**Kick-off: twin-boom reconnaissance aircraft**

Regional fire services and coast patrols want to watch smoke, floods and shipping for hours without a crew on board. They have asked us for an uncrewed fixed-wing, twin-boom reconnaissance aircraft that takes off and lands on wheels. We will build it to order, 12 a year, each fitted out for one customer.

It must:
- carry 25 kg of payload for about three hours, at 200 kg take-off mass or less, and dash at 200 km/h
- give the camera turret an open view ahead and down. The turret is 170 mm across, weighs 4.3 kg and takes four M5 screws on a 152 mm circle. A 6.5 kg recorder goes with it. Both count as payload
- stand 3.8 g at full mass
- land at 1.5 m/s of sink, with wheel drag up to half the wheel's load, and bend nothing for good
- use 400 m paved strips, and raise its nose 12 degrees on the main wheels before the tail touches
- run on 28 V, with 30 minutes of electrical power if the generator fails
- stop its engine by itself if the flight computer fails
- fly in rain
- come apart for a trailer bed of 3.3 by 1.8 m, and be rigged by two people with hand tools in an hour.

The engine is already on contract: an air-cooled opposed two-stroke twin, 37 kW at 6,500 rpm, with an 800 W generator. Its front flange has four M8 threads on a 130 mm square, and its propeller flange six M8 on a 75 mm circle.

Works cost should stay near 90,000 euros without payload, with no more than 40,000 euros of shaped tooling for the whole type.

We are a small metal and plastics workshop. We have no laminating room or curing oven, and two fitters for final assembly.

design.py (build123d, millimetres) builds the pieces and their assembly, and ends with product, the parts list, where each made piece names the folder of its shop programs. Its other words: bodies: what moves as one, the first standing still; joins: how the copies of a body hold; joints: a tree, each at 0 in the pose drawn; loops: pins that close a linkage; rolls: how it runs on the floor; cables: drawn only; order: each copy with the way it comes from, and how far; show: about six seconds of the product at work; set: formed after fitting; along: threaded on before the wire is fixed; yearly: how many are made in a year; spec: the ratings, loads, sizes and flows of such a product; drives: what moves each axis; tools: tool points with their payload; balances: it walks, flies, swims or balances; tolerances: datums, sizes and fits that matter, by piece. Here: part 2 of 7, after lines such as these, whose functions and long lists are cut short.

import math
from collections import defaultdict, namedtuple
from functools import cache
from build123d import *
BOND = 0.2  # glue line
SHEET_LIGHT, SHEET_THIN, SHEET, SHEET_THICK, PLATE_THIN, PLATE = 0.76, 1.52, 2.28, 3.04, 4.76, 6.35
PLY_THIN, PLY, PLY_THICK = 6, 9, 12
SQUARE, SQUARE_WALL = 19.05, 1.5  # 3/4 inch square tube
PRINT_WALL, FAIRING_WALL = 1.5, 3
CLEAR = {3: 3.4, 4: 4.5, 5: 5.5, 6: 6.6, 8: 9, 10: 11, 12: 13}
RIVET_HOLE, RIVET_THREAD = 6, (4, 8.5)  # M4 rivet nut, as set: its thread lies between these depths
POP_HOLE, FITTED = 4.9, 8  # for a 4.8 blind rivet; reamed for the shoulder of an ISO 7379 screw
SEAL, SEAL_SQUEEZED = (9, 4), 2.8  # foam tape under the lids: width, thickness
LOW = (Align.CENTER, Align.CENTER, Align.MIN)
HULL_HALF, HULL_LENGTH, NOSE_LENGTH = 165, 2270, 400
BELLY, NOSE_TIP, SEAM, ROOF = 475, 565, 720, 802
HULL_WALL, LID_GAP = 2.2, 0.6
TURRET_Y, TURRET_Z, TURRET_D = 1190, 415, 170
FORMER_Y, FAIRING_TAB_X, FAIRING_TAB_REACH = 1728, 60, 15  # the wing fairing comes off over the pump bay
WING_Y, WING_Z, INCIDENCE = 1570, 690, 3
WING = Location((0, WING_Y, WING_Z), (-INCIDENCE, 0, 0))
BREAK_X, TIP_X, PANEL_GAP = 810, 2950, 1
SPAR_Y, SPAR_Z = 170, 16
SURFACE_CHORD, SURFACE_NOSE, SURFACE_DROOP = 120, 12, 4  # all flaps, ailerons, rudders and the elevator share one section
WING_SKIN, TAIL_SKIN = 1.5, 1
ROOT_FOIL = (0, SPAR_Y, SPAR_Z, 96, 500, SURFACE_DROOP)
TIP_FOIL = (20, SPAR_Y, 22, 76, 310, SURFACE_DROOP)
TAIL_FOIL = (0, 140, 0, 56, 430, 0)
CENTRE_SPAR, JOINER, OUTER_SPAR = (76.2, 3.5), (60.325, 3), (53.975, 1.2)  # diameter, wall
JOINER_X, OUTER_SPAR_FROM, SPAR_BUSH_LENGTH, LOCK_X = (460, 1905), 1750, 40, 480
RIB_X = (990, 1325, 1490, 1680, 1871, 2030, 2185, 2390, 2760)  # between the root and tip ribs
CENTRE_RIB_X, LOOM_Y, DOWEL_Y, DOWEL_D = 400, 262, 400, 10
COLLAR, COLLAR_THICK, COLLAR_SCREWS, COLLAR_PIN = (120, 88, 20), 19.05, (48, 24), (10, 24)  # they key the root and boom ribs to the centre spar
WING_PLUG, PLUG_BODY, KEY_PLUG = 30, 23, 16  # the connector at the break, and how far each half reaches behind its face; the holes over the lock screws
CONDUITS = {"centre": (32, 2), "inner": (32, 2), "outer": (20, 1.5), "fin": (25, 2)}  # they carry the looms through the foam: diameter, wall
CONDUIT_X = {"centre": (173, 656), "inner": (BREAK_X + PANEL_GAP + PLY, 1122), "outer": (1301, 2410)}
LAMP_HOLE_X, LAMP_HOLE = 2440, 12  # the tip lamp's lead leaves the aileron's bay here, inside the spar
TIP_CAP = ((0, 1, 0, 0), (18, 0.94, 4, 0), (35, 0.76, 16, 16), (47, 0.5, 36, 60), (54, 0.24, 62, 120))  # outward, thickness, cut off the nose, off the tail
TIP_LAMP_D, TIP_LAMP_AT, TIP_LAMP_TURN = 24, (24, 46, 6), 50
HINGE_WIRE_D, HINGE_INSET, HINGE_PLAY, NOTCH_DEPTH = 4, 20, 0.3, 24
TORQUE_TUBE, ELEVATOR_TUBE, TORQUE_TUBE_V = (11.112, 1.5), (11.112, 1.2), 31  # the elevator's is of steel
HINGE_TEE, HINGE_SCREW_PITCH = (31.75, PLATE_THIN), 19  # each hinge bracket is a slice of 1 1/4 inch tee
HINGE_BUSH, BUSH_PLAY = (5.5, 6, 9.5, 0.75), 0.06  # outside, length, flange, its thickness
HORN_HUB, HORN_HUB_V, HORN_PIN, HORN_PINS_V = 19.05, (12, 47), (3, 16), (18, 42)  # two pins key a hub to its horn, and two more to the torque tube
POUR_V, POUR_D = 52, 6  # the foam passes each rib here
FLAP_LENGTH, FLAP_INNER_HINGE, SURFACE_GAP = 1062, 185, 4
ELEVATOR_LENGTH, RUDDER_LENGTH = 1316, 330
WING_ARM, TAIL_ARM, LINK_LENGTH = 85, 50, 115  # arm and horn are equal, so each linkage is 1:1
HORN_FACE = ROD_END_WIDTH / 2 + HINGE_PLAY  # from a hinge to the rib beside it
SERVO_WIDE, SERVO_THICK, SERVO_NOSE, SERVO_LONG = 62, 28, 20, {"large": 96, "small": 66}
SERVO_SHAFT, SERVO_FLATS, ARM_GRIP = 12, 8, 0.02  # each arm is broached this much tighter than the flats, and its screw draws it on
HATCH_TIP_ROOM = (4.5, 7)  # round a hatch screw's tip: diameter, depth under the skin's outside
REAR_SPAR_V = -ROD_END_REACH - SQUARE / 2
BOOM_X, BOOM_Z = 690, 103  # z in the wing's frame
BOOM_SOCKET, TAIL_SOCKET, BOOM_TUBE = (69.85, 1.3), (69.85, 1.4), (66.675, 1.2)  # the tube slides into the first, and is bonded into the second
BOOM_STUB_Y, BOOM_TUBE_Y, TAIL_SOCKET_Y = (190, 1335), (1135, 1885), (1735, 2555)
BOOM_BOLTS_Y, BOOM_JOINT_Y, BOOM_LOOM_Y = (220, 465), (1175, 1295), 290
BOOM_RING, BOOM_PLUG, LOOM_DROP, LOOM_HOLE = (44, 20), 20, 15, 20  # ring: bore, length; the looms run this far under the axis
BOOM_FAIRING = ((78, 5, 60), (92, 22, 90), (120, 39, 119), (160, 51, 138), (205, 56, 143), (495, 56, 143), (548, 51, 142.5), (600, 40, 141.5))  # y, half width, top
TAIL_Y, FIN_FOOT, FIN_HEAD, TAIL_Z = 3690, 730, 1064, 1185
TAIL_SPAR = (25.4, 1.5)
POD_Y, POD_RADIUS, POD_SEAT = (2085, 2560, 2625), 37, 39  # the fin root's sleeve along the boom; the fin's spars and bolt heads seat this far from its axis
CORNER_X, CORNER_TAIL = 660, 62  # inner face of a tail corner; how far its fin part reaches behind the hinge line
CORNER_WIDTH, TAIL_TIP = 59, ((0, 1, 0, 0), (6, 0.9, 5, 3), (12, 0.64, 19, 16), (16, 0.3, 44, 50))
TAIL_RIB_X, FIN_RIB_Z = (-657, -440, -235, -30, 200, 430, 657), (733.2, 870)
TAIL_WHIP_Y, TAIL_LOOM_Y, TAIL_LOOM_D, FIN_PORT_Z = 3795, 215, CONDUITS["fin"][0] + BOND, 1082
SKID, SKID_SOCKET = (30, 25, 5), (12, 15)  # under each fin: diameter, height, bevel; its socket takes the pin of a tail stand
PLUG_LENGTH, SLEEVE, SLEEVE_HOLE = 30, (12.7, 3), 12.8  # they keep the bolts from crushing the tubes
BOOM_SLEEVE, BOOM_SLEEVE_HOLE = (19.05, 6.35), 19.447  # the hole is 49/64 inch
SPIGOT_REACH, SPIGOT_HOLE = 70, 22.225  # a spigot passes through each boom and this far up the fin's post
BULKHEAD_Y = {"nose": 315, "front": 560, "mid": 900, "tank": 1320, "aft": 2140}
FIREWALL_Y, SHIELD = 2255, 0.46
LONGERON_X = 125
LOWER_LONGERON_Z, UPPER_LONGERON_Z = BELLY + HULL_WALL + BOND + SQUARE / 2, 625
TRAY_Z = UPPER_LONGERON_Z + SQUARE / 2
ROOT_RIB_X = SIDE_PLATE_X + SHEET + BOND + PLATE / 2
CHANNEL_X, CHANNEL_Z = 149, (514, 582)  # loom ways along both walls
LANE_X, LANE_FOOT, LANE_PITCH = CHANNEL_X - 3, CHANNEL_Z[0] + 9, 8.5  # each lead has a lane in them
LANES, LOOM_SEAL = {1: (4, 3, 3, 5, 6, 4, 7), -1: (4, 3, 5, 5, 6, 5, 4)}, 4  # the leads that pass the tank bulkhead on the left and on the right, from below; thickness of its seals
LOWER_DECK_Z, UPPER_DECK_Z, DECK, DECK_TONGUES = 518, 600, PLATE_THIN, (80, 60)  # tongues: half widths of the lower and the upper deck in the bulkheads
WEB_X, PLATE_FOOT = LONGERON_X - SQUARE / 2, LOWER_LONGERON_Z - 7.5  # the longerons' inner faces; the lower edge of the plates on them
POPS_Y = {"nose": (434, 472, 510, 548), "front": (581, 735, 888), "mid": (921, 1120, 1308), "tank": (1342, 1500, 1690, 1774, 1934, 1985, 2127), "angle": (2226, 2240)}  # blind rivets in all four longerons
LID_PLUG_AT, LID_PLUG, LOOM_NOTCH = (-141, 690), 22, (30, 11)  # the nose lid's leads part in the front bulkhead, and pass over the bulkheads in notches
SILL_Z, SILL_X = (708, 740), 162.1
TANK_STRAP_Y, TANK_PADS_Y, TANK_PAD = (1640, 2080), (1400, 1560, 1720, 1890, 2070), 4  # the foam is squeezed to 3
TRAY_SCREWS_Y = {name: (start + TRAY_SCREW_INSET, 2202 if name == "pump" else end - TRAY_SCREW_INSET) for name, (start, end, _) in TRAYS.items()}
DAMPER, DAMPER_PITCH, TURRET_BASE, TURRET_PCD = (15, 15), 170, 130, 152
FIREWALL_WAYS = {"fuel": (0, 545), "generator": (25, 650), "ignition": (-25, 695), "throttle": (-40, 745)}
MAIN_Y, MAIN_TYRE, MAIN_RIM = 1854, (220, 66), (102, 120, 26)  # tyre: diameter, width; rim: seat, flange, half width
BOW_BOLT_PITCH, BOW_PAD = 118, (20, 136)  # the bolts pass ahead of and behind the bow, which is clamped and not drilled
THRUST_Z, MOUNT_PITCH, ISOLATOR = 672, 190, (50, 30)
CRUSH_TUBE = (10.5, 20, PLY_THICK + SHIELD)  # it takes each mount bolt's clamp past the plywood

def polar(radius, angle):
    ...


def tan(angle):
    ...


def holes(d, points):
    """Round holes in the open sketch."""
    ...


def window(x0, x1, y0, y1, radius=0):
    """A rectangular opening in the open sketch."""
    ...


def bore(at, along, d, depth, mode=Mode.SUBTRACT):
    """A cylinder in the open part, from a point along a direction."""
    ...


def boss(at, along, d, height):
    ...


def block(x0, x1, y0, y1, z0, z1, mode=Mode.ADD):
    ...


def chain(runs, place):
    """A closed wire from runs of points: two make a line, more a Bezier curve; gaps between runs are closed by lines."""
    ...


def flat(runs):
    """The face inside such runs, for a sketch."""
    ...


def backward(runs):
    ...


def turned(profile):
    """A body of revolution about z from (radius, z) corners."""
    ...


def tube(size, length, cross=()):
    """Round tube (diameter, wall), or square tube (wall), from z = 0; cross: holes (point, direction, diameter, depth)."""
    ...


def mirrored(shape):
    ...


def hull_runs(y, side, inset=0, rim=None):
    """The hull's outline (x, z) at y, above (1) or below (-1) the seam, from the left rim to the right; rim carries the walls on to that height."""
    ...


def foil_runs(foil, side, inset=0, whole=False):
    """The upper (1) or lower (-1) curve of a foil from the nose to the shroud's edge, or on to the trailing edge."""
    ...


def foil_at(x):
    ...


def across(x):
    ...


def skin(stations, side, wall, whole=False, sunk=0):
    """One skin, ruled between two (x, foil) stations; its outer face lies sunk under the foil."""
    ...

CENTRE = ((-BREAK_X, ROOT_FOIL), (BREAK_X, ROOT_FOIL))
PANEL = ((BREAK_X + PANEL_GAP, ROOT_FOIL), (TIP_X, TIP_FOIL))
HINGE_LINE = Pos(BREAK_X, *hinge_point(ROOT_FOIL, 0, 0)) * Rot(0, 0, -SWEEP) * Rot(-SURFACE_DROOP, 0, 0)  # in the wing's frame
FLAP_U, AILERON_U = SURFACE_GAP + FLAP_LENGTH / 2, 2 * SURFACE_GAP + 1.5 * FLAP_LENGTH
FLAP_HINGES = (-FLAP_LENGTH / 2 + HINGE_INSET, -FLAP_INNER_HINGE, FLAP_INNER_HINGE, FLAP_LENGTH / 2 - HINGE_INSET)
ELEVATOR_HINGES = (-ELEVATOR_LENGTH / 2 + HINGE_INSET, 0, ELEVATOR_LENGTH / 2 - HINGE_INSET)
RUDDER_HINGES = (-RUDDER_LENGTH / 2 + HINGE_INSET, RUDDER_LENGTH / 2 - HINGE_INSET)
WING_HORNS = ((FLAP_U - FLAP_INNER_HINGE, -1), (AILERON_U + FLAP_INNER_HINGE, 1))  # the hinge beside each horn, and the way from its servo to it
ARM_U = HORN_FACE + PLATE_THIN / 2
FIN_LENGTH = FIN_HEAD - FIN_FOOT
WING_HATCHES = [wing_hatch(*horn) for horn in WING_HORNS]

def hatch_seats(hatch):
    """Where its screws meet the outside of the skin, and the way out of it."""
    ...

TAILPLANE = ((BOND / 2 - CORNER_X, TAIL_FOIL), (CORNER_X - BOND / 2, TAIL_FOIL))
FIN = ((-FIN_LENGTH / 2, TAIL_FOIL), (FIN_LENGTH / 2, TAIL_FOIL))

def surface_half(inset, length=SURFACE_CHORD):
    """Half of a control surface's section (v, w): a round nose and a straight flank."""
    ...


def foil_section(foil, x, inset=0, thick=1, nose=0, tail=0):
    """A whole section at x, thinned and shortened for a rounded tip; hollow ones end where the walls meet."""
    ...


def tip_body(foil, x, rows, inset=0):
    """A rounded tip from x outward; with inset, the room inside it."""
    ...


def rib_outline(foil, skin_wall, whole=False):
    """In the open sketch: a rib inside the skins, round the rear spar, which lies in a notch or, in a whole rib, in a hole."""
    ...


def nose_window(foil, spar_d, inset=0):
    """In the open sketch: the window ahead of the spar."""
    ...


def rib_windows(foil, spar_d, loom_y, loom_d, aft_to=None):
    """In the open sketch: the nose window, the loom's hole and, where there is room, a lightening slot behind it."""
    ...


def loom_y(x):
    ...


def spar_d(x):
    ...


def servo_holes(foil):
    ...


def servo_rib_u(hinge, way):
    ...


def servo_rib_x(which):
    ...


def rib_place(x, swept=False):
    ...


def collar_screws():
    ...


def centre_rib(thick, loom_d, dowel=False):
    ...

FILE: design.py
def make_centre_end_rib():
    return centre_rib(PLY, WING_PLUG, dowel=True)


def top_hole(size, z, d):
    """A hole through the +y wall of a round tube."""
    return (0, size[0] / 2, z), (0, -1, 0), d, size[1] + 5


def cross_hole(width, z, d, way=(0, 1, 0)):
    """A hole through both walls of a tube."""
    return tuple(Vector(0, 0, z) - Vector(way) * (width / 2 + 1)), way, d, width + 2


def hinge_seat(station):
    """Where a hinge's bracket stands: the flange of its bush leaves the rib beside it some play."""
    return station - math.copysign(HORN_FACE - HINGE_PLAY - HINGE_BUSH[3] - HINGE_TEE[1] / 2, station)


def hinge_screws(hinges):
    return [hinge_seat(station) + s * HINGE_SCREW_PITCH / 2 for station in hinges for s in (-1, 1)]


def bracket_holes(middle, hinges):
    """Two rivet nuts in a spar's rear wall take each hinge bracket, so that it is changed from behind."""
    return [((0, SQUARE / 2, middle + u), (0, -1, 0), RIVET_HOLE, SQUARE_WALL + 1) for u in hinge_screws(hinges)]


HOLES = {}  # the drilled holes of each tube: point, direction, diameter, depth
BOOM_CHEEK = (BOOM_SOCKET[0] + PLATE_THIN) / 2
KEYED_RIBS = (("Root rib", ROOT_RIB_X, PLATE), ("Boom rib", BOOM_X - BOOM_CHEEK, PLATE_THIN), ("Boom rib", BOOM_X + BOOM_CHEEK, PLATE_THIN))
COLLARS_X = [x - (thick + COLLAR_THICK) / 2 for _, x, thick in KEYED_RIBS]
HOLES["centre spar"] = [top_hole(CENTRE_SPAR, BREAK_X + s * LOCK_X, CLEAR[6]) for s in (1, -1)]
HOLES["centre spar"] += [((way * CENTRE_SPAR[0] / 2, 0, BREAK_X + s * x), (-way, 0, 0), COLLAR_PIN[0], CENTRE_SPAR[1] + 2) for x in COLLARS_X for s in (1, -1) for way in (1, -1)]
HOLES["collar"] = [((0, way * COLLAR[0] / 2, 0), (0, -way, 0), COLLAR_PIN[0], (COLLAR[0] - CENTRE_SPAR[0]) / 2 + 2) for way in (1, -1)]
HOLES["joiner"] = [top_hole(JOINER, LOCK_X - JOINER_X[0], CLEAR[6])]
HOLES["spar bush"] = [((0, CENTRE_SPAR[0] / 2, SPAR_BUSH_LENGTH / 2), (0, -1, 0), CLEAR[6], 14)]
REAR_SPAR_U = (7, 2149)
HOLES["rear spar"] = [hole for middle in (FLAP_U, AILERON_U) for hole in bracket_holes(middle - REAR_SPAR_U[0], FLAP_HINGES)]
HOLES["outer spar"] = [((OUTER_SPAR[0] / 2, 0, LAMP_HOLE_X - OUTER_SPAR_FROM), (-1, 0, 0), LAMP_HOLE, OUTER_SPAR[1] + 2)]


def collar_blank(bore_d):
    with BuildPart() as blank:
        with BuildSketch(Plane.YZ):
            RectangleRounded(*COLLAR)
            holes(bore_d, [(0, 0)])
            holes(6, collar_screws())
        extrude(amount=COLLAR_THICK / 2, both=True)
    return blank.part


def make_spar_collar():
    """Bonded and pinned to the centre spar and screwed to its rib: the tail's pitching moment passes through it."""
    with BuildPart() as collar:
        add(collar_blank(CENTRE_SPAR[0] + BOND))
        for hole in HOLES["collar"]:
            bore(*hole)
    return collar.part


def make_centre_spar():
    return tube(CENTRE_SPAR, 2 * BREAK_X, HOLES["centre spar"])


def make_centre_rear_spar():
    return tube(SQUARE_WALL, 2 * BREAK_X)


def ring_profile(inside, outside, length, edge=0.5):
    """(radius, z) corners of a bush with all four edges chamfered."""
    a, b = inside / 2, outside / 2
    return [(a + edge, 0), (b - edge, 0), (b, edge), (b, length - edge), (b - edge, length), (a + edge, length), (a, length - edge), (a, edge)]


SPAR_BUSH_PROFILE = ring_profile(JOINER[0] + 0.25, CENTRE_SPAR[0] - 2 * CENTRE_SPAR[1] - BOND, SPAR_BUSH_LENGTH, 1)


def make_spar_bush():
    with BuildPart() as bush:
        add(turned(SPAR_BUSH_PROFILE))
        bore(*HOLES["spar bush"][0])
    return bush.part


LOCK_RING = (38, JOINER[0] - 2 * JOINER[1] - BOND, 2 * (LOCK_X - JOINER_X[0]))  # in the joiner's end; it gives the lock screw its thread
HOLES["lock ring"] = [((0, LOCK_RING[1] / 2, LOCK_RING[2] / 2), (0, -1, 0), 6, 9)]


def drilled_ring(size, hole):
    with BuildPart() as ring:
        add(turned(ring_profile(*size)))
        bore(*hole)
    return ring.part


def make_lock_ring():
    return drilled_ring(LOCK_RING, *HOLES["lock ring"])


def make_joiner_spar():
    return tube(JOINER, JOINER_X[1] - JOINER_X[0], HOLES["joiner"])


def make_outer_spar():
    return tube(OUTER_SPAR, TIP_X - 1 - OUTER_SPAR_FROM, HOLES["outer spar"])


def make_rear_spar():
    return tube(SQUARE_WALL, REAR_SPAR_U[1] - REAR_SPAR_U[0], HOLES["rear spar"])


def tip_lamp_seat():
    """The face that the tip lamp sits on, and the way it shines, in the wing's frame."""
    return Vector(TIP_X, 0, 0) + Vector(TIP_LAMP_AT), Vector(*polar(1, TIP_LAMP_TURN - 90), 0)


@cache
def make_left_wing_tip():
    point, out = tip_lamp_seat()
    with BuildPart() as cap:
        add(tip_body(TIP_FOIL, TIP_X + BOND, TIP_CAP))
        add(tip_body(TIP_FOIL, TIP_X + BOND, TIP_CAP, PRINT_WALL), mode=Mode.SUBTRACT)
        boss(point + out * 14, -out, TIP_LAMP_D + 7, 24)
        bore(point + out * 14, out, TIP_LAMP_D + 9, 30)
        bore(point + out * 14, -out, TIP_LAMP_D + 0.3, 25)
        bore((HINGE_LINE * Pos(AILERON_U + FLAP_LENGTH / 2, 0, 0)).position, HINGE_LINE.x_axis.direction, HINGE_WIRE_D + 1, 70)  # the hinge wire is drawn through it
    return cap.part


def make_right_wing_tip():
    return mirrored(make_left_wing_tip())


def make_fairing_former():
    crest = WING * Pos(0, SPAR_Y, SPAR_Z + ROOT_FOIL[3] / 2)
    with BuildPart() as former:
        with BuildSketch(frame_plane(FORMER_Y)):
            add(flat(hull_runs(FORMER_Y, 1, HULL_WALL + BOND)))
            window(-HULL_HALF, HULL_HALF, SEAM - 1, crest.position.Z + 0.7)
            window(-44, 44, ROOF - 36, ROOF - 18, 8)
        extrude(amount=-PLY_THIN)
    return former.part


# ================================================================ control surfaces and linkages
TORQUE_TUBE_HOLE = round(TORQUE_TUBE[0] + BOND, 1)
DAM_V = REAR_SPAR_V + SQUARE / 2  # the rear spar's rear face
BRACKET_V = DAM_V + SHEET_LIGHT  # the hinge brackets stand on the dam
HINGE_TEE_HALF = [(HINGE_TEE[0] / 2, BRACKET_V), (HINGE_TEE[0] / 2, BRACKET_V + HINGE_TEE[1]), (HINGE_TEE[1] / 2, BRACKET_V + HINGE_TEE[1]), (HINGE_TEE[1] / 2, BRACKET_V + HINGE_TEE[0])]
HOLES["hinge bracket"] = [((HINGE_TEE[1] / 2, 0, 0), (-1, 0, 0), HINGE_BUSH[0], HINGE_TEE[1])] + [((s * HINGE_SCREW_PITCH / 2, BRACKET_V, 0), (0, 1, 0), CLEAR[4], HINGE_TEE[1]) for s in (1, -1)]
CROSS_PINS_U = (-HORN_HUB / 4, HORN_HUB / 4)
HOLES["horn hub"] = [((u, TORQUE_TUBE_V, SURFACE_NOSE - 3), (0, 0, -1), HORN_PIN[0], 2 * SURFACE_NOSE - 6) for u in CROSS_PINS_U]
HOLES["horn hub"] += [((HORN_HUB / 2, v, 0), (-1, 0, 0), d, HORN_HUB) for v, d in ((TORQUE_TUBE_V, TORQUE_TUBE_HOLE), *[(v, HORN_PIN[0]) for v in HORN_PINS_V])]


def make_hinge_bracket():
    """Its foot covers the rear spar's whole depth, so the air load pulls on its screws and doesn't bend them."""
    with BuildPart() as bracket:
        with BuildSketch():
            symmetric(HINGE_TEE_HALF)
        extrude(amount=SQUARE / 2, both=True)
        for hole in HOLES["hinge bracket"]:
            bore(*hole)
    return bracket.part


def surface_rib(thick, horn=0):
    with BuildPart() as rib:
        with BuildSketch(Plane.YZ):
            add(surface_half(TAIL_SKIN + 0.15, 96))
            mirror(about=Plane.XZ)
            if horn:
                add(flat([[(4, -8)], [(-8, -horn)], [(8, -horn)], [(19, -8)]]))
                with Locations((0, -horn)):
                    Circle(8)
                holes(4, [(0, -horn)])
                holes(HORN_PIN[0], [(v, 0) for v in HORN_PINS_V])
            holes(HINGE_WIRE_D + 0.1, [(0, 0)])
            holes(TORQUE_TUBE_HOLE, [(TORQUE_TUBE_V, 0)])
            holes(POUR_D, [(POUR_V, 0)])
        extrude(amount=thick / 2, both=True)
    return rib.part


def make_surface_rib():
    return surface_rib(PLY_THIN)


def make_wing_horn():
    return surface_rib(PLATE_THIN, WING_ARM)


def make_tail_horn():
    return surface_rib(PLATE_THIN, TAIL_ARM)


def horn_hub_outline():
    with BuildSketch(Plane.YZ) as outline:
        add(surface_half(TAIL_SKIN + 0.15, HORN_HUB_V[1]))
        mirror(about=Plane.XZ)
        window(-2 * SURFACE_NOSE, HORN_HUB_V[0], -SURFACE_NOSE, SURFACE_NOSE)
    return outline.sketch


def make_horn_hub():
    with BuildPart() as hub:
        extrude(horn_hub_outline(), amount=HORN_HUB / 2, both=True)
        for hole in HOLES["horn hub"]:
            bore(*hole)
    return hub.part


def hub_u(horn_at):
    """The middle of the hub, which lies against its horn on the side away from the hinge."""
    return horn_at - math.copysign(HORN_FACE + PLATE_THIN + HORN_HUB / 2, horn_at)


def torque_tube_length(surface_length):
    return surface_length - 2 * (HINGE_INSET + HORN_FACE)


# Torque tubes and foam cores are drawn for a horn at negative u, and turned over for the other hand
for KIND, LENGTH, HORN_AT in (("flap", FLAP_LENGTH, FLAP_HINGES[1]), ("elevator", ELEVATOR_LENGTH, ELEVATOR_HINGES[0]), ("rudder", RUDDER_LENGTH, RUDDER_HINGES[0])):
    HOLES[f"{KIND} torque tube"] = [cross_hole(TORQUE_TUBE[0], torque_tube_length(LENGTH) / 2 + hub_u(HORN_AT) + u, HORN_PIN[0], (1, 0, 0)) for u in CROSS_PINS_U]


def make_flap_torque_tube():
    return tube(TORQUE_TUBE, torque_tube_length(FLAP_LENGTH), HOLES["flap torque tube"])


def make_elevator_torque_tube():
    return tube(ELEVATOR_TUBE, torque_tube_length(ELEVATOR_LENGTH), HOLES["elevator torque tube"])


def make_rudder_torque_tube():
    return tube(TORQUE_TUBE, torque_tube_length(RUDDER_LENGTH), HOLES["rudder torque tube"])


def wire_length(surface_length):
    return surface_length - 2 * HINGE_INSET + 16


def hinge_wire(surface_length):
    with BuildPart() as wire:
        Cylinder(HINGE_WIRE_D / 2, wire_length(surface_length))
    return wire.part


def make_flap_hinge_wire():
    return hinge_wire(FLAP_LENGTH)


def make_elevator_hinge_wire():
    return hinge_wire(ELEVATOR_LENGTH)


def make_rudder_hinge_wire():
    return hinge_wire(RUDDER_LENGTH)


def two_flats(d, flats, mode=Mode.ADD):
    """A circle with two flats, in the open sketch."""
    with BuildSketch() as outline:
        Circle(d / 2)
        Rectangle(flats, d, mode=Mode.INTERSECT)
    add(outline.sketch_local, mode=mode)


def lever(length, shaft, flats, hub, play=0.1):
    """It points along y, and is keyed to its shaft by two flats."""
    with BuildPart() as arm:
        with BuildSketch():
            slope = math.degrees(math.asin((hub - 7) / length))
            (a, b), (c, d) = polar(hub, slope), polar(7, slope)
            with BuildLine():
                Line((a, b), (c, length + d))
                ThreePointArc((c, length + d), (0, length + 7), (-c, length + d))
                Line((-c, length + d), (-a, b))
                ThreePointArc((-a, b), (0, -hub), (a, b))
            make_face()
            two_flats(shaft + 0.1 + play, flats + play, Mode.SUBTRACT)
            holes(4, [(0, length)])
        extrude(amount=PLATE_THIN)
    return arm.part


def make_long_servo_arm(play=-ARM_GRIP):
    return lever(WING_ARM, SERVO_SHAFT, SERVO_FLATS, 12, play)


def make_short_servo_arm(play=-ARM_GRIP):
    return lever(TAIL_ARM, SERVO_SHAFT, SERVO_FLATS, 12, play)


# ================================================================ booms and tail
def boom_height(y):
    """Height of the boom's axis at a station of the aircraft."""
    return WING_Z + BOOM_Z / math.cos(math.radians(INCIDENCE)) - (y - WING_Y) * tan(INCIDENCE)


BOOM = WING * Location(Plane((0, 0, BOOM_Z), x_dir=(-1, 0, 0), z_dir=(0, 1, 0)))  # z runs aft along a boom, y is up
FIN_SPARS_Y = (TAIL_Y + TAIL_FOIL[1], TAIL_Y + TAIL_FOIL[4] + REAR_SPAR_V)
FIN_SPAR_ENDS = [(boom_height(y) + POD_SEAT, TAIL_Z - depth / 2) for y, depth in zip(FIN_SPARS_Y, (TAIL_SPAR[0], SQUARE))]
FIN_MIDDLE, TAIL_SPAR_HALF = (FIN_FOOT + FIN_HEAD) / 2, BOOM_X + PLUG_LENGTH / 2


def plumb_hole(y, d, start, depth):
    """An upright hole through the tail socket at a station of the aircraft, starting this far above its axis."""
    place = Pos(0, 0, -TAIL_SOCKET_Y[0]) * BOOM.inverse() * Pos(0, y, boom_height(y) + start)
    return tuple(place.position), tuple(-place.z_axis.direction), d, depth


HOLES["boom stub"] = [cross_hole(BOOM_SOCKET[0], y - BOOM_STUB_Y[0], BOOM_SLEEVE_HOLE if y in BOOM_BOLTS_Y else FITTED, (1, 0, 0)) for y in BOOM_BOLTS_Y + BOOM_JOINT_Y]
HOLES["boom stub"] += [((0, -BOOM_SOCKET[0] / 2, BOOM_LOOM_Y - BOOM_STUB_Y[0]), (0, 1, 0), LOOM_HOLE, 8)]
HOLES["boom tube"] = [cross_hole(BOOM_TUBE[0], y - BOOM_TUBE_Y[0], FITTED, (1, 0, 0)) for y in BOOM_JOINT_Y]
HOLES["tail socket"] = [plumb_hole(y, d, 36, 72) for y, d in zip(FIN_SPARS_Y, (SPIGOT_HOLE, SLEEVE_HOLE))] + [plumb_hole(TAIL_Y + TAIL_LOOM_Y, LOOM_HOLE, 36, 10)]
HOLES["fin rear spar"] = bracket_holes(FIN_MIDDLE - FIN_SPAR_ENDS[1][0], RUDDER_HINGES)
HOLES["tailplane spar"] = [cross_hole(TAIL_SPAR[0], TAIL_SPAR_HALF + s * BOOM_X, CLEAR[6], (1, 0, 0)) for s in (1, -1)]
HOLES["tailplane rear spar"] = [cross_hole(SQUARE, TAIL_SPAR_HALF + s * BOOM_X, CLEAR[6], (1, 0, 0)) for s in (1, -1)] + bracket_holes(TAIL_SPAR_HALF, ELEVATOR_HINGES)
HOLES["plug"] = [((0, 0, PLUG_LENGTH), (0, 0, -1), 6, PLUG_LENGTH)]
POST_PLUG_D, SPAR_PLUG_SIDE = 22, 15.7  # cut 0.35 to 0.4 under the bores of the drawn tubes
SPIGOT_LENGTH, SPIGOT_THREAD = 2 * POD_SEAT + SPIGOT_REACH, 24
HOLES["round end plug"], HOLES["square end plug"] = ([cross_hole(width, PLUG_LENGTH / 2, CLEAR[6], (1, 0, 0))] for width in (POST_PLUG_D, SPAR_PLUG_SIDE))


def make_boom_stub():
    return tube(BOOM_SOCKET, BOOM_STUB_Y[1] - BOOM_STUB_Y[0], HOLES["boom stub"])


def make_boom_tube():
    return tube(BOOM_TUBE, BOOM_TUBE_Y[1] - BOOM_TUBE_Y[0], HOLES["boom tube"])


def make_boom_bolt_sleeve():
    return tube((BOOM_SLEEVE[0], (BOOM_SLEEVE[0] - FITTED) / 2), BOOM_SOCKET[0])


BOOM_INSIDE = BOOM_TUBE[0] - 2 * BOOM_TUBE[1] - BOND
BOOM_RING_SIZE = (BOOM_RING[0], BOOM_INSIDE, BOOM_RING[1])
HOLES["boom ring"] = [cross_hole(BOOM_INSIDE, BOOM_RING[1] / 2, FITTED, (1, 0, 0))]


def make_boom_ring():
    return drilled_ring(BOOM_RING_SIZE, *HOLES["boom ring"])


def plug_disc(d):
    with BuildPart() as disc:
        with BuildSketch():
            Circle(d / 2)
            holes(BOOM_PLUG, [(0, -LOOM_DROP)])
        extrude(amount=PLY)
    return disc.part


def make_boom_plug_disc():
    return plug_disc(BOOM_INSIDE)


def make_boom_socket_disc():
    return plug_disc(BOOM_SOCKET[0] - 2 * BOOM_SOCKET[1] - BOND)


def make_tail_socket():
    return tube(TAIL_SOCKET, TAIL_SOCKET_Y[1] - TAIL_SOCKET_Y[0], HOLES["tail socket"])


def make_boom_fairing():
    def arch(y, half, top):
        knee = top - 0.85 * half
        side = [[(half, -5), (half, knee)], [(half, knee), (half, knee + 0.55 * (top - knee)), (0.55 * half, top), (0, top)]]
        return Face(chain(side + backward([[(-x, z) for x, z in run] for run in side]), lambda x, z: (x, y, z)))

    def body(rows):
        with BuildPart() as solid:
            loft([arch(*row) for row in rows[:5]])
            extrude(arch(*rows[4]), amount=rows[5][0] - rows[4][0], dir=(0, 1, 0))
            loft([arch(*row) for row in rows[5:]])
        return solid.part

    room = [(y + ahead, half - FAIRING_WALL, top - FAIRING_WALL) for (y, half, top), ahead in zip(BOOM_FAIRING, (6, 3, 1.5, 0.6, 0, 0, 0, 1))]
    with BuildPart() as fairing:
        add(body(BOOM_FAIRING))
        add(body(room), mode=Mode.SUBTRACT)
        with BuildSketch(Plane.YZ):
            add(flat(foil_runs(ROOT_FOIL, 1, -BOND, whole=True) + [[(620, -20), (0, -20)]]))
        extrude(amount=70, both=True, mode=Mode.SUBTRACT)
    return fairing.part


def fin_section(z, inset=0, lead=0, tail=0):
    """The fin's level section, cut square at the shroud or closed this far behind the hinge line."""
    foil = (lead, *TAIL_FOIL[1:])
    halves = [foil_runs(foil, side, inset) for side in (1, -1)]
    if tail:
        halves = [runs + [[runs[-1][-1], (foil[4] + tail - 5 * inset, side * (1.5 - inset / 2))]] for runs, side in zip(halves, (1, -1))]
    return Face(chain(halves[0] + backward(halves[1]), lambda y, x: (x, y, z)))


def make_fin_root():
    """A sleeve on the tail socket with the stump of the fin; it stands at the fin's leading edge, at runway height."""
    front, back, point = POD_Y
    boom = Pos(0, -TAIL_Y, 0) * BOOM
    inside, low = BOOM_SOCKET[0] / 2 + BOND, boom_height(TAIL_Y) - 10
    with BuildPart() as root:
        extrude(fin_section(FIN_FOOT - BOND), amount=FIN_FOOT - low, dir=(0, 0, -1))
        extrude(fin_section(FIN_FOOT, PRINT_WALL), amount=FIN_FOOT - low + 1, dir=(0, 0, -1), mode=Mode.SUBTRACT)
        for y, d in zip(FIN_SPARS_Y, (POST_PLUG_D, SLEEVE[0])):
            boss((0, y - TAIL_Y, boom_height(y) - POD_SEAT), (0, 0, 1), d + 6, 12)
        boss((0, TAIL_FOIL[1], low), (0, 0, 1), TAIL_SPAR[0] + 6, FIN_FOOT - 1 - low)
        block(-12, 12, FIN_SPARS_Y[1] - TAIL_Y - 12, FIN_SPARS_Y[1] - TAIL_Y + 12, low, FIN_FOOT - 1)
        add(boom * turned([(0, front), (POD_RADIUS - 0.6, front), (POD_RADIUS, front + 6), (POD_RADIUS, back), (26, back + 38), (9, point), (0, point)]))
        add(boom * turned([(0, front - 1), (inside, front - 1), (inside, TAIL_SOCKET_Y[1]), (inside - 2, TAIL_SOCKET_Y[1]), (inside - 2, back + 2), (24.3, back + 37), (7.5, point - 1.5), (3, point - 1.5), (3, point + 1), (0, point + 1)]), mode=Mode.SUBTRACT)
        bore((0, TAIL_FOIL[1], FIN_SPAR_ENDS[0][0]), (0, 0, 1), TAIL_SPAR[0] + 2 * BOND, 60)
        half, y = SQUARE / 2 + BOND, FIN_SPARS_Y[1] - TAIL_Y
        block(-half, half, y - half, y + half, FIN_SPAR_ENDS[1][0], FIN_FOOT, Mode.SUBTRACT)
        for y, d in zip(FIN_SPARS_Y, (POST_PLUG_D, SLEEVE[0])):
            bore((0, y - TAIL_Y, boom_height(y) - POD_SEAT - 1), (0, 0, 1), d + 0.3, 2 * POD_SEAT + 2)
        bore((0, TAIL_LOOM_Y, low), (0, 0, 1), LOOM_HOLE + 0.3, 60)
    return root.part


def tail_rib(servo=False):
    with BuildPart() as rib:
        with BuildSketch(Plane.YZ):
            rib_outline(TAIL_FOIL, TAIL_SKIN)
            holes(TAIL_SPAR[0] + BOND, [TAIL_FOIL[1:3]])
            rib_windows(TAIL_FOIL, TAIL_SPAR[0], TAIL_LOOM_Y, TAIL_LOOM_D, 250 if servo else 340)
            if servo:
                servo_holes(TAIL_FOIL)
        extrude(amount=PLY_THIN / 2, both=True)
    return rib.part


def make_tail_rib():
    return tail_rib()


def make_tail_servo_rib():
    return tail_rib(servo=True)


def make_fin_post():
    return tube(TAIL_SPAR, FIN_SPAR_ENDS[0][1] - FIN_SPAR_ENDS[0][0])


def make_fin_rear_spar():
    return tube(SQUARE_WALL, FIN_SPAR_ENDS[1][1] - FIN_SPAR_ENDS[1][0], HOLES["fin rear spar"])


def make_tailplane_spar():
    return tube(TAIL_SPAR, 2 * TAIL_SPAR_HALF, HOLES["tailplane spar"])


def make_tailplane_rear_spar():
    return tube(SQUARE_WALL, 2 * TAIL_SPAR_HALF, HOLES["tailplane rear spar"])


def plug_profile(length):
    r = POST_PLUG_D / 2
    return [(0, 0), (r - 0.5, 0), (r, 0.5), (r, length - 0.5), (r - 0.5, length), (0, length)]


def round_plug(hole, length=PLUG_LENGTH):
    with BuildPart() as plug:
        add(turned(plug_profile(length)))
        bore(*hole)
    return plug.part


def make_fin_spigot():
    """It takes the fin's side load in both walls of the boom."""
    return round_plug(((0, 0, 0), (0, 0, 1), 6, SPIGOT_THREAD), SPIGOT_LENGTH)


def square_plug(hole):
    with BuildPart() as plug:
        Box(SPAR_PLUG_SIDE, SPAR_PLUG_SIDE, PLUG_LENGTH, align=LOW)
        bore(*hole)
    return plug.part


def make_post_plug():
    return round_plug(*HOLES["plug"])


def make_spar_plug():
    return square_plug(*HOLES["plug"])


def make_round_end_plug():
    return round_plug(*HOLES["round end plug"])


def make_square_end_plug():
    return square_plug(*HOLES["square end plug"])


def make_fin_bolt_sleeve():
    return tube(SLEEVE, 2 * POD_SEAT)


SKID_PROFILE = [(CLEAR[6] / 2, 0), (SKID[0] / 2 - 0.5, 0), (SKID[0] / 2, -0.5), (SKID[0] / 2, SKID[2] - SKID[1]), (SKID[0] / 2 - SKID[2], -SKID[1]),
                (SKID_SOCKET[0] / 2 + 1, -SKID[1]), (SKID_SOCKET[0] / 2, 1 - SKID[1]), (SKID_SOCKET[0] / 2, SKID_SOCKET[1] - SKID[1]), (CLEAR[6] / 2, SKID_SOCKET[1] - SKID[1])]


def make_tail_skid():
    """With the tail down it meets the ground before fin root, rudder and propeller. A stand goes under it before both batteries are lifted out."""
    return turned(SKID_PROFILE)


WHIP_SEAT = TAIL_FOIL[3] / 2 + 2


def tail_flank(y):
    """Half the tail's thickness this far behind its leading edge, and the slope (y, z) of the way out."""
    point, out = max(skin(FIN, 1, TAIL_SKIN).find_intersection_points(Axis((0, y, 0), (0, 0, 1))), key=lambda hit: hit[0].Z)
    return point.Z, (out.Y * math.copysign(1, out.Z), abs(out.Z))


@cache
def tail_corner():
    """The left end of the tailplane with the head of the fin, in the tailplane's frame."""
    foot = FIN_HEAD + BOND - TAIL_Z
    with BuildPart() as corner:
        extrude(foil_section(TAIL_FOIL, CORNER_X), amount=CORNER_WIDTH, dir=(1, 0, 0))
        add(tip_body(TAIL_FOIL, CORNER_X + CORNER_WIDTH, TAIL_TIP))
        loft([Pos(BOOM_X, 0, 0) * fin_section(z, 0, lead, CORNER_TAIL) for z, lead in ((foot, 0), (-1, 9))], ruled=True)
        extrude(foil_section(TAIL_FOIL, CORNER_X, PRINT_WALL), amount=CORNER_WIDTH - 1, dir=(1, 0, 0), mode=Mode.SUBTRACT)
        loft([foil_section(TAIL_FOIL, CORNER_X + CORNER_WIDTH - 1, PRINT_WALL), foil_section(TAIL_FOIL, CORNER_X + CORNER_WIDTH + 8, PRINT_WALL, *TAIL_TIP[2][1:])], mode=Mode.SUBTRACT)
        loft([Pos(BOOM_X, 0, 0) * fin_section(z, PRINT_WALL, lead, CORNER_TAIL) for z, lead in ((foot - 1, 0), (0.3, 9))], ruled=True, mode=Mode.SUBTRACT)
        for y in FIN_SPARS_Y:
            bore((BOOM_X, y - TAIL_Y, 5), (0, 0, 1), KEY_PLUG, 30)
        bore((BOOM_X, FIN_SPARS_Y[1] - TAIL_Y, FIN_PORT_Z - TAIL_Z), (1, 0, 0), KEY_PLUG, 30)  # inspection hole at the head of the fin's rear spar
        bore((BOOM_X, TAIL_FOIL[4], 0), (1, 0, 0), HINGE_WIRE_D + 1, CORNER_WIDTH)  # the elevator's hinge wire is drawn through it
    return corner.part

def make_left_tail_corner():
    with BuildPart() as corner:
        add(tail_corner())
        boss((BOOM_X, TAIL_WHIP_Y - TAIL_Y, WHIP_SEAT), (0, 0, -1), 20, 12)
        bore((BOOM_X, TAIL_WHIP_Y - TAIL_Y, WHIP_SEAT), (0, 0, -1), 10.2, 13)
    return corner.part


def make_right_tail_corner():
    return mirrored(tail_corner())


# ================================================================ foam cores, and what keeps the foam in its place
# Rigid foam is poured into the closed skins while they lie in their moulds. It bonds them to both spars and keeps them from buckling.
# Boxes keep it out of the servo bays and off the root plugs, conduits off the looms, and a dam on each rear spar out of the hinge shroud.
# Panels stand on end for it: the upper end rib's nose window is filler and vent, and the end ribs' other openings are taped.
# In a control surface a waxed rod stands for the hinge wire, and the mould's plugs close the hinge notches.
FOAM_PLAY, BAY_WALL = 0.05, 2.5  # the boxes' walls stand the rising foam's pressure
Bay = namedtuple("Bay", "hinge_line hinge way size lead ahead top")  # lead: room for plug and lead behind the servo; ahead and top: from its shaft
BAY_AFT, BAY_ARM = 62, 28  # room behind the shaft and beyond the arm, for the hatch's nut plates
WING_BAYS = [Bay(HINGE_LINE, *horn, "large", lead, ahead, SERVO_THICK / 2 + 1) for horn, lead, ahead in zip(WING_HORNS, (62, 70), (125, 62))]
ELEVATOR_BAY, RUDDER_BAY = (Bay(Pos(0, TAIL_FOIL[4], 0), hinges[0], -1, size, 84, 116, 40) for hinges, size in ((ELEVATOR_HINGES, "large"), (RUDDER_HINGES, "small")))
ROOT_BAY, LOCK_WELL = (34, 30, 18), KEY_PLUG + 3  # round a root plug: reach from its rib, half length, height over the loom; bore of the sleeve over a lock screw
FIN_CONDUIT_U = (RUDDER_BAY.hinge + ARM_U + SERVO_LONG[RUDDER_BAY.size] + RUDDER_BAY.lead - 2, FIN_MIDDLE - FIN_RIB_Z[0] + PLY_THIN / 2)
CONDUIT_ENDS = {name: [Vector(x, loom_y(x) if name == "outer" else LOOM_Y, SPAR_Z) for x in ends] for name, ends in CONDUIT_X.items()}
CONDUIT_ENDS["fin"] = [Vector(u, TAIL_LOOM_Y, 0) for u in FIN_CONDUIT_U]


def conduit_place(name):
    start, end = CONDUIT_ENDS[name]
    return Location(Plane(start, x_dir=(end - start).cross(Vector(0, 0, 1)), z_dir=end - start))


def conduit_length(name):
    start, end = CONDUIT_ENDS[name]
    return round((end - start).length)


def conduit_room(name, play):
    """In the open part: the way of a conduit."""
    start, end = CONDUIT_ENDS[name]
    bore(start, end - start, CONDUITS[name][0] + play, conduit_length(name))


def conduit(name):
    return tube(CONDUITS[name], conduit_length(name))


def make_centre_conduit():
    return conduit("centre")


def make_inner_conduit():
    return conduit("inner")


def make_outer_conduit():
    return conduit("outer")


def make_fin_conduit():
    return conduit("fin")


def between_skins(stations, inset, mode=Mode.ADD):
    """In the open part: the room inside a foil."""
    loft([Face(chain(foil_runs(foil, 1, inset) + backward(foil_runs(foil, -1, inset)), across(x))) for x, foil in stations], ruled=True, mode=mode)


def servo_bay(bay, grow=0, mode=Mode.SUBTRACT):
    """In the open part: room for a servo with its plug and lead, and for the nut plates of its hatch."""
    with Locations(bay.hinge_line * Pos(bay.hinge - bay.way * ARM_U, -LINK_LENGTH, 0)):
        block(-bay.way * (SERVO_LONG[bay.size] + bay.lead + grow), bay.way * (BAY_ARM + grow), -bay.ahead - grow, BAY_AFT + grow, -70, bay.top + grow, mode)


def beside_rib(bay, side):
    """In the open part: keeps what lies on the servo's side (-1) or the arm's side (1) of a bay's rib."""
    with Locations(bay.hinge_line * Pos(servo_rib_u(bay.hinge, bay.way), 0, 0)):
        block(side * bay.way * (PLY_THIN + BOND) / 2, side * bay.way * 300, -400, 0, -100, 100, Mode.INTERSECT)


@cache
def wing_bay_box(which, side):
    """It is bonded to the servo's rib and the lower skin, and is open toward both; the aileron's wraps round the spar."""
    bay, spar = WING_BAYS[which], ((BREAK_X, SPAR_Y, SPAR_Z), (1, 0, 0))
    with BuildPart() as room:
        servo_bay(bay, mode=Mode.ADD)
        bore(*spar, OUTER_SPAR[0] + 2 * (BOND + BAY_WALL), TIP_X)
    with BuildPart() as box:
        servo_bay(bay, BAY_WALL, Mode.ADD)
        add(room.part, mode=Mode.SUBTRACT)
        beside_rib(bay, side)
        between_skins(PANEL, WING_SKIN + BOND, Mode.INTERSECT)
        bore(*spar, OUTER_SPAR[0] + 2 * BOND, TIP_X)
        conduit_room("outer" if side < 0 else "inner", 2 * BOND)
        bore((LAMP_HOLE_X, SPAR_Y, SPAR_Z), (0, 1, 0), LAMP_HOLE + 7, OUTER_SPAR[0])
        for point, out in hatch_seats(WING_HATCHES[which]):
            bore(point, -out, *HATCH_TIP_ROOM)
    return box.part


def make_left_flap_servo_box():
    return wing_bay_box(0, -1)


def make_left_flap_arm_box():
    return wing_bay_box(0, 1)


def make_left_aileron_servo_box():
    return wing_bay_box(1, -1)


def make_left_aileron_arm_box():
    return wing_bay_box(1, 1)


def make_right_flap_servo_box():
    return mirrored(make_left_flap_servo_box())


def make_right_flap_arm_box():
    return mirrored(make_left_flap_arm_box())


def make_right_aileron_servo_box():
    return mirrored(make_left_aileron_servo_box())


def make_right_aileron_arm_box():
    return mirrored(make_left_aileron_arm_box())


def tail_bay_box(stations, bay, loom=False):
    """Three walls from skin to skin; the servo's rib is the fourth, and there is no foam beyond it."""
    with BuildPart() as box:
        servo_bay(bay, BAY_WALL, Mode.ADD)
        servo_bay(bay)
        beside_rib(bay, -1)
        between_skins(stations, TAIL_SKIN + BOND, Mode.INTERSECT)
        if loom:
            conduit_room("fin", BOND)
    return box.part


def make_elevator_servo_box():
    return tail_bay_box(TAILPLANE, ELEVATOR_BAY)


def make_rudder_servo_box():
    return tail_bay_box(FIN, RUDDER_BAY, loom=True)


def root_bay(grow=0, mode=Mode.SUBTRACT):
    """In the open part: room for a root plug and its leads."""
    reach, half, top = (size + grow for size in ROOT_BAY)
    block(ROOT_RIB_X, ROOT_RIB_X + reach, LOOM_Y - half, LOOM_Y + half, -60, SPAR_Z + top, mode)


@cache
def make_left_root_plug_box():
    with BuildPart() as box:
        root_bay(BAY_WALL, Mode.ADD)
        root_bay()
        split(bisect_by=Plane.YZ.offset(ROOT_RIB_X + (PLATE + BOND) / 2))
        between_skins(CENTRE, WING_SKIN + BOND, Mode.INTERSECT)
        conduit_room("centre", BOND)
    return box.part


def make_right_root_plug_box():
    return mirrored(make_left_root_plug_box())


def make_lock_screw_sleeve():
    """From the centre spar up to the skin."""
    with BuildPart() as sleeve:
        boss((0, SPAR_Y, SPAR_Z), (0, 0, 1), LOCK_WELL + 2 * BAY_WALL, ROOT_FOIL[3])
        bore((0, SPAR_Y, SPAR_Z), (0, 0, 1), LOCK_WELL, ROOT_FOIL[3])
        between_skins(CENTRE, WING_SKIN + BOND, Mode.INTERSECT)
        bore((-LOCK_WELL, SPAR_Y, SPAR_Z), (1, 0, 0), CENTRE_SPAR[0] + BOND, 2 * LOCK_WELL)
    return sleeve.part


def dam(stations, wall, hinge_line, corners_u, screws_u):
    """A strip on the rear spar that closes the section from skin to skin."""
    def edge(u, side):
        spot = hinge_line * Pos(u, BRACKET_V, 0)
        hits = skin(stations, side, wall).find_intersection_points(spot.z_axis)
        return u, side * (min((point - spot.position).length for point, _ in hits) - BOND / 2)

    with BuildPart() as strip:
        with BuildSketch(Plane.XZ):
            add(flat([[edge(u, side)] for side in (-1, 1) for u in corners_u[::-side]]))
            holes(CLEAR[4], [(u, 0) for u in screws_u])
        extrude(amount=SHEET_LIGHT / 2, both=True)
    return strip.part


def make_wing_dam():
    start, end = REAR_SPAR_U
    return dam(PANEL, WING_SKIN, HINGE_LINE, [start + (end - start) * k / 6 for k in range(7)], [middle + u for middle in (FLAP_U, AILERON_U) for u in hinge_screws(FLAP_HINGES)])


def make_tailplane_dam():
    return dam(TAILPLANE, TAIL_SKIN, ELEVATOR_BAY.hinge_line, (1 - CORNER_X, CORNER_X - 1), hinge_screws(ELEVATOR_HINGES))


def make_fin_dam():
    return dam(FIN, TAIL_SKIN, RUDDER_BAY.hinge_line, (0.5 - FIN_LENGTH / 2, FIN_LENGTH / 2 - 0.5), hinge_screws(RUDDER_HINGES))


def pour(stations, wall, hinge_line):
    """In the open part: the room between two skins, round the rear spar and back to its dam."""
    between_skins(stations, wall + FOAM_PLAY)
    with Locations(hinge_line):
        block(-TIP_X, TIP_X, DAM_V - FOAM_PLAY, 60, -40, 40, Mode.SUBTRACT)
        block(-TIP_X, TIP_X, REAR_SPAR_V - SQUARE / 2 - FOAM_PLAY, 0, -SQUARE / 2 - FOAM_PLAY, SQUARE / 2 + FOAM_PLAY, Mode.SUBTRACT)


def rib_room(place, thick, foil, spar=None):
    """In the open part: the foam stops at a rib, but for the window ahead of the spar."""
    with BuildSketch(Plane.YZ) as section:
        with Locations((foil[4] / 2, 0)):
            Rectangle(foil[4] + 2 * SURFACE_CHORD, 200)
        if spar:
            nose_window(foil, spar, FOAM_PLAY)
    extrude(place * section.sketch, amount=thick / 2 + FOAM_PLAY, both=True, mode=Mode.SUBTRACT)


@cache
def make_left_wing_core():
    with BuildPart() as core:
        pour(PANEL, WING_SKIN, HINGE_LINE)
        for x, thick in ((BREAK_X + PANEL_GAP + PLY / 2, PLY), (TIP_X - PLY_THIN / 2, PLY_THIN)):
            rib_room(rib_place(x), thick, foil_at(x))
        for x in RIB_X:
            rib_room(rib_place(x), PLY_THIN, foil_at(x + PLY_THIN / 2), spar_d(x))
        for which, bay in enumerate(WING_BAYS):
            x = servo_rib_x(which)
            rib_room(rib_place(x, swept=True), PLY_THIN, foil_at(x), spar_d(x))
            servo_bay(bay, BAY_WALL + FOAM_PLAY)
        bore((BREAK_X, SPAR_Y, SPAR_Z), (1, 0, 0), JOINER[0] + 2 * FOAM_PLAY, JOINER_X[1] - BREAK_X + FOAM_PLAY)
        bore((BREAK_X, SPAR_Y, SPAR_Z), (1, 0, 0), OUTER_SPAR[0] + 2 * FOAM_PLAY, TIP_X - BREAK_X)
        bore((BREAK_X, DOWEL_Y, SPAR_Z - 3), (1, 0, 0), DOWEL_D + 2 * FOAM_PLAY, 20 + FOAM_PLAY)
        for name in ("inner", "outer"):
            conduit_room(name, 2 * FOAM_PLAY)
    return core.part


def make_right_wing_core():
    return mirrored(make_left_wing_core())


def make_centre_core():
    # It is drawn a little clear of the collars, their screws and the trailing edge
    (_, root, _), (_, boom, thick) = KEYED_RIBS[:2]
    with BuildPart() as core:
        with BuildSketch(Plane.YZ):
            rib_outline(ROOT_FOIL, WING_SKIN + FOAM_PLAY - 0.15, whole=True)
        extrude(amount=boom - thick / 2 - FOAM_PLAY)
        for x, thick in ((root, PLATE), (CENTRE_RIB_X, PLY_THIN)):
            rib_room(Pos(x, 0, 0), thick, ROOT_FOIL, CENTRE_SPAR[0])
        for start, end in zip(COLLARS_X, (root + 10, boom)):
            block(start - COLLAR_THICK / 2 - FOAM_PLAY, end, SPAR_Y - COLLAR[0] / 2 - 0.5, SPAR_Y + COLLAR[0] / 2 + 0.5, -60, 80, Mode.SUBTRACT)
        root_bay(BAY_WALL + FOAM_PLAY)
        bore((-1, SPAR_Y, SPAR_Z), (1, 0, 0), CENTRE_SPAR[0] + 2 * FOAM_PLAY, BREAK_X)
        bore((LOCK_X, SPAR_Y, SPAR_Z), (0, 0, 1), LOCK_WELL + 2 * (BAY_WALL + FOAM_PLAY), 60)
        conduit_room("centre", 2 * FOAM_PLAY)
        mirror(about=Plane.YZ)
    return core.part


def tail_core(stations, bay, ribs, loom=False):
    """From the servo's rib to the last of the others."""
    start, end = servo_rib_u(bay.hinge, bay.way), ribs[-1]
    with BuildPart() as core:
        pour(stations, TAIL_SKIN, bay.hinge_line)
        block(start + PLY_THIN / 2 + FOAM_PLAY, end - PLY_THIN / 2 - FOAM_PLAY, -10, TAIL_FOIL[4], -40, 40, Mode.INTERSECT)
        for x in ribs[:-1]:
            rib_room(Pos(x, 0, 0), PLY_THIN, TAIL_FOIL, TAIL_SPAR[0])
        servo_bay(bay, BAY_WALL + FOAM_PLAY)
        bore((start, TAIL_FOIL[1], 0), (1, 0, 0), TAIL_SPAR[0] + 2 * FOAM_PLAY, end - start)
        if loom:
            conduit_room("fin", 2 * FOAM_PLAY)
    return core.part


def make_tailplane_core():
    return tail_core(TAILPLANE, ELEVATOR_BAY, TAIL_RIB_X[1:])


@cache
def make_left_fin_core():
    return tail_core(FIN, RUDDER_BAY, [FIN_MIDDLE - z for z in FIN_RIB_Z[::-1]], loom=True)


def make_right_fin_core():
    return mirrored(make_left_fin_core())


def surface_core(hinges, horn_at):
    """Between the end ribs; it bonds the torque tube to both skins along its length."""
    end, hub = hinges[-1] - HORN_FACE - PLY_THIN - FOAM_PLAY, hub_u(horn_at)
    with BuildPart() as core:
        with BuildSketch(Plane.YZ):
            add(surface_half(TAIL_SKIN + FOAM_PLAY, 108))
            mirror(about=Plane.XZ)
            holes(HINGE_WIRE_D + 0.1, [(0, 0)])
            holes(TORQUE_TUBE[0] + 2 * FOAM_PLAY, [(TORQUE_TUBE_V, 0)])
        extrude(amount=end, both=True)
        for u in hinges[1:-1]:
            rib, reach = u - math.copysign(HORN_FACE + PLY_THIN / 2, u), PLY_THIN / 2 + FOAM_PLAY
            block(u - HORN_FACE - PLY_THIN, u + HORN_FACE + PLY_THIN, -SURFACE_NOSE, NOTCH_DEPTH + 0.5, -20, 20, Mode.SUBTRACT)
            block(rib - reach, rib + reach, -SURFACE_NOSE, SURFACE_CHORD, -20, 20, Mode.SUBTRACT)
            boss((rib - reach, POUR_V, 0), (1, 0, 0), POUR_D - 2 * FOAM_PLAY, 2 * reach)
        block(hub - HORN_HUB / 2, hub + HORN_HUB / 2 + FOAM_PLAY, HORN_HUB_V[0] - FOAM_PLAY, HORN_HUB_V[1] + FOAM_PLAY, -20, 20, Mode.SUBTRACT)
    return core.part


def make_flap_core():
    return surface_core(FLAP_HINGES, FLAP_HINGES[1])


def make_elevator_core():
    return surface_core(ELEVATOR_HINGES, ELEVATOR_HINGES[0])


def make_rudder_core():
    return surface_core(RUDDER_HINGES, RUDDER_HINGES[0])


# ================================================================ fuselage frame
def frame_plane(y):
    """Sketches on it are (x, z); a negative extrusion runs aft."""
    return Plane((0, y, 0), x_dir=(1, 0, 0), z_dir=(0, -1, 0))


def bulkhead_outline(y, longerons=True, channels=True, sills=False, seal=False):
    inset, half = HULL_WALL + BOND, SQUARE / 2 + 0.12
    add(flat(hull_runs(y, 1, HULL_WALL + SEAL_SQUEEZED if seal else inset) + backward(hull_runs(y, -1, inset))))
    for hand in (1, -1):
        x = hand * LONGERON_X
        if longerons:
            window(x - half, x + half, BELLY, LOWER_LONGERON_Z + half)
            window(x - half, x + half, UPPER_LONGERON_Z - half, UPPER_LONGERON_Z + half)
        if channels:
            window(hand * (CHANNEL_X - 9), hand * (HULL_HALF + 10), *CHANNEL_Z, 5)
        if sills:
            window(hand * (SILL_X - SHEET - 0.1), hand * HULL_HALF, SILL_Z[0] - 0.1, SILL_Z[1] + 0.1)


def deck_slots(lower_half):
    """The lower deck bears on its slots' floor, the upper one on their roof."""
    for z, half in ((LOWER_DECK_Z - 0.1, lower_half), (UPPER_DECK_Z + DECK + 0.1 - PLY, DECK_TONGUES[1])):
        window(-half - 0.15, half + 0.15, z, z + PLY)


def loom_notch(y):
    top = hull_runs(y, 1, HULL_WALL + BOND)[1][-1][1]
    window(-LOOM_NOTCH[0] / 2, LOOM_NOTCH[0] / 2, top - LOOM_NOTCH[1], top + 10, 4)


def make_nose_bulkhead():
    with BuildPart() as frame:
        with BuildSketch(frame_plane(BULKHEAD_Y["nose"])):
            bulkhead_outline(BULKHEAD_Y["nose"], longerons=False, channels=False)
            deck_slots(WEB_X)
            loom_notch(BULKHEAD_Y["nose"])
            window(-105, 105, 650, 755, 30)
            window(-70, 70, 544, 580, 15)
        extrude(amount=-PLY)
    return frame.part


def make_front_bulkhead():
    with BuildPart() as frame:
        with BuildSketch(frame_plane(BULKHEAD_Y["front"])):
            bulkhead_outline(BULKHEAD_Y["front"], channels=False, sills=True)
            deck_slots(DECK_TONGUES[0])
            loom_notch(BULKHEAD_Y["front"])
            holes(LID_PLUG, [LID_PLUG_AT])
            window(-120, 120, 655, 768, 35)
            window(-100, 100, 544, 580, 15)
        extrude(amount=-PLY)
    return frame.part


def make_ring_bulkhead():
    """Between the equipment bays; it carries the seal under the seam of the two lids."""
    with BuildPart() as frame:
        with BuildSketch(frame_plane(BULKHEAD_Y["mid"])):
            bulkhead_outline(BULKHEAD_Y["mid"], sills=True, seal=True)
            window(-125, 125, 655, 772, 35)
            window(-100, 100, 512, 612, 25)
        extrude(amount=-PLY)
    return frame.part


def make_tank_bulkhead():
    """It walls the tank off from the electrics: rubber closes its loom ways and the longerons, and foam tape its edge under the lid."""
    with BuildPart() as frame:
        with BuildSketch(frame_plane(BULKHEAD_Y["tank"])):
            bulkhead_outline(BULKHEAD_Y["tank"], sills=True, seal=True)
        extrude(amount=-PLY)
    return frame.part


def lane_z(lane):
    return LANE_FOOT + LANE_PITCH * lane


def loom_seal(hand):
    """Each lead is drawn through its own hole with sealant, before its plug goes on."""
    start, end = CHANNEL_X - 9 + BOND / 2, HULL_HALF + 10
    with BuildPart() as seal:
        with BuildSketch(frame_plane(BULKHEAD_Y["tank"])):
            add(flat(hull_runs(BULKHEAD_Y["tank"], -1, HULL_WALL + BOND)))
            with Locations((hand * (start + end) / 2, sum(CHANNEL_Z) / 2)):
                RectangleRounded(end - start, CHANNEL_Z[1] - CHANNEL_Z[0] - BOND, 5, mode=Mode.INTERSECT)
            for lane, d in enumerate(LANES[hand]):
                holes(d, [(hand * LANE_X, lane_z(lane))])
        extrude(amount=-LOOM_SEAL)
    return seal.part


def make_left_loom_seal():
    return loom_seal(1)


def make_right_loom_seal():
    return loom_seal(-1)


def make_longeron_plug():
    side = SQUARE - 2 * SQUARE_WALL - BOND
    with BuildPart() as plug:
        Box(side, side, LOOM_SEAL, align=LOW)
    return plug.part


def make_aft_bulkhead():
    with BuildPart() as frame:
        with BuildSketch(frame_plane(BULKHEAD_Y["aft"])):
            bulkhead_outline(BULKHEAD_Y["aft"])
            window(-HULL_HALF, HULL_HALF, TRAY_Z + 14, ROOF)
            window(-85, 85, 492, 562, 22)
        extrude(amount=-PLY)
    return frame.part


def square_of(pitch, centre=(0, 0)):
    return [(centre[0] + a * pitch / 2, centre[1] + b * pitch / 2) for a in (1, -1) for b in (1, -1)]


def firewall_holes():
    holes(CRUSH_TUBE[1] + BOND, square_of(MOUNT_PITCH, (0, THRUST_Z)))
    holes(20, FIREWALL_WAYS.values())


def make_firewall():
    with BuildPart() as frame:
        with BuildSketch(frame_plane(FIREWALL_Y)):
            bulkhead_outline(FIREWALL_Y, channels=False)
            firewall_holes()
        extrude(amount=-PLY_THICK)
    return frame.part


def make_fire_shield():
    with BuildPart() as shield:
        with BuildSketch(frame_plane(FIREWALL_Y + PLY_THICK)):
            bulkhead_outline(FIREWALL_Y, longerons=False, channels=False)
            firewall_holes()
        extrude(amount=-SHIELD)
    return shield.part


def make_crush_tube():
    return turned(ring_profile(*CRUSH_TUBE))


LONGERON_Y = (POPS_Y["nose"][0] - 10, FIREWALL_Y + PLY_THICK - 0.5)
BOW_BOLTS_Y = (MAIN_Y - BOW_BOLT_PITCH / 2, MAIN_Y + BOW_BOLT_PITCH / 2)
BOW_SCREWS_Y = (MAIN_Y - 42, MAIN_Y, MAIN_Y + 42)  # through the side plate and the longeron into the bow insert
DAMPERS_Y = (TURRET_Y - DAMPER_PITCH / 2, TURRET_Y + DAMPER_PITCH / 2)
RIVETS_Y = {"upper": TRAY_SCREWS_Y["avionics"] + TRAY_SCREWS_Y["radio"] + TANK_STRAP_Y, "lower": TRAY_SCREWS_Y["payload"] + TRAY_SCREWS_Y["pump"] + DAMPERS_Y}
HOLES["upper longeron"], HOLES["lower longeron"] = ([((0, SQUARE / 2, y - LONGERON_Y[0]), (0, -1, 0), RIVET_HOLE, SQUARE_WALL + 1) for y in RIVETS_Y[level]] for level in ("upper", "lower"))
for LEVEL in ("upper longeron", "lower longeron"):  # drilled through both walls, so that one longeron serves either side
    HOLES[LEVEL] += [cross_hole(SQUARE, y - LONGERON_Y[0], POP_HOLE, (1, 0, 0)) for row in POPS_Y.values() for y in row]
HOLES["lower longeron"] += [((0, -SQUARE / 2, y - LONGERON_Y[0]), (0, 1, 0), CLEAR[8], SQUARE_WALL + 1) for y in BOW_BOLTS_Y]
HOLES["lower longeron"] += [cross_hole(SQUARE, y - LONGERON_Y[0], CLEAR[5], (1, 0, 0)) for y in BOW_SCREWS_Y]
BOW_INSERT = BOW_PAD[1] + 12
HOLES["bow insert"] = [((0, -SPAR_PLUG_SIDE / 2, BOW_INSERT / 2 + y - MAIN_Y), (0, 1, 0), 8, SPAR_PLUG_SIDE) for y in BOW_BOLTS_Y]
HOLES["bow insert"] += [((-SPAR_PLUG_SIDE / 2, 0, BOW_INSERT / 2 + y - MAIN_Y), (1, 0, 0), 5, SPAR_PLUG_SIDE) for y in BOW_SCREWS_Y]
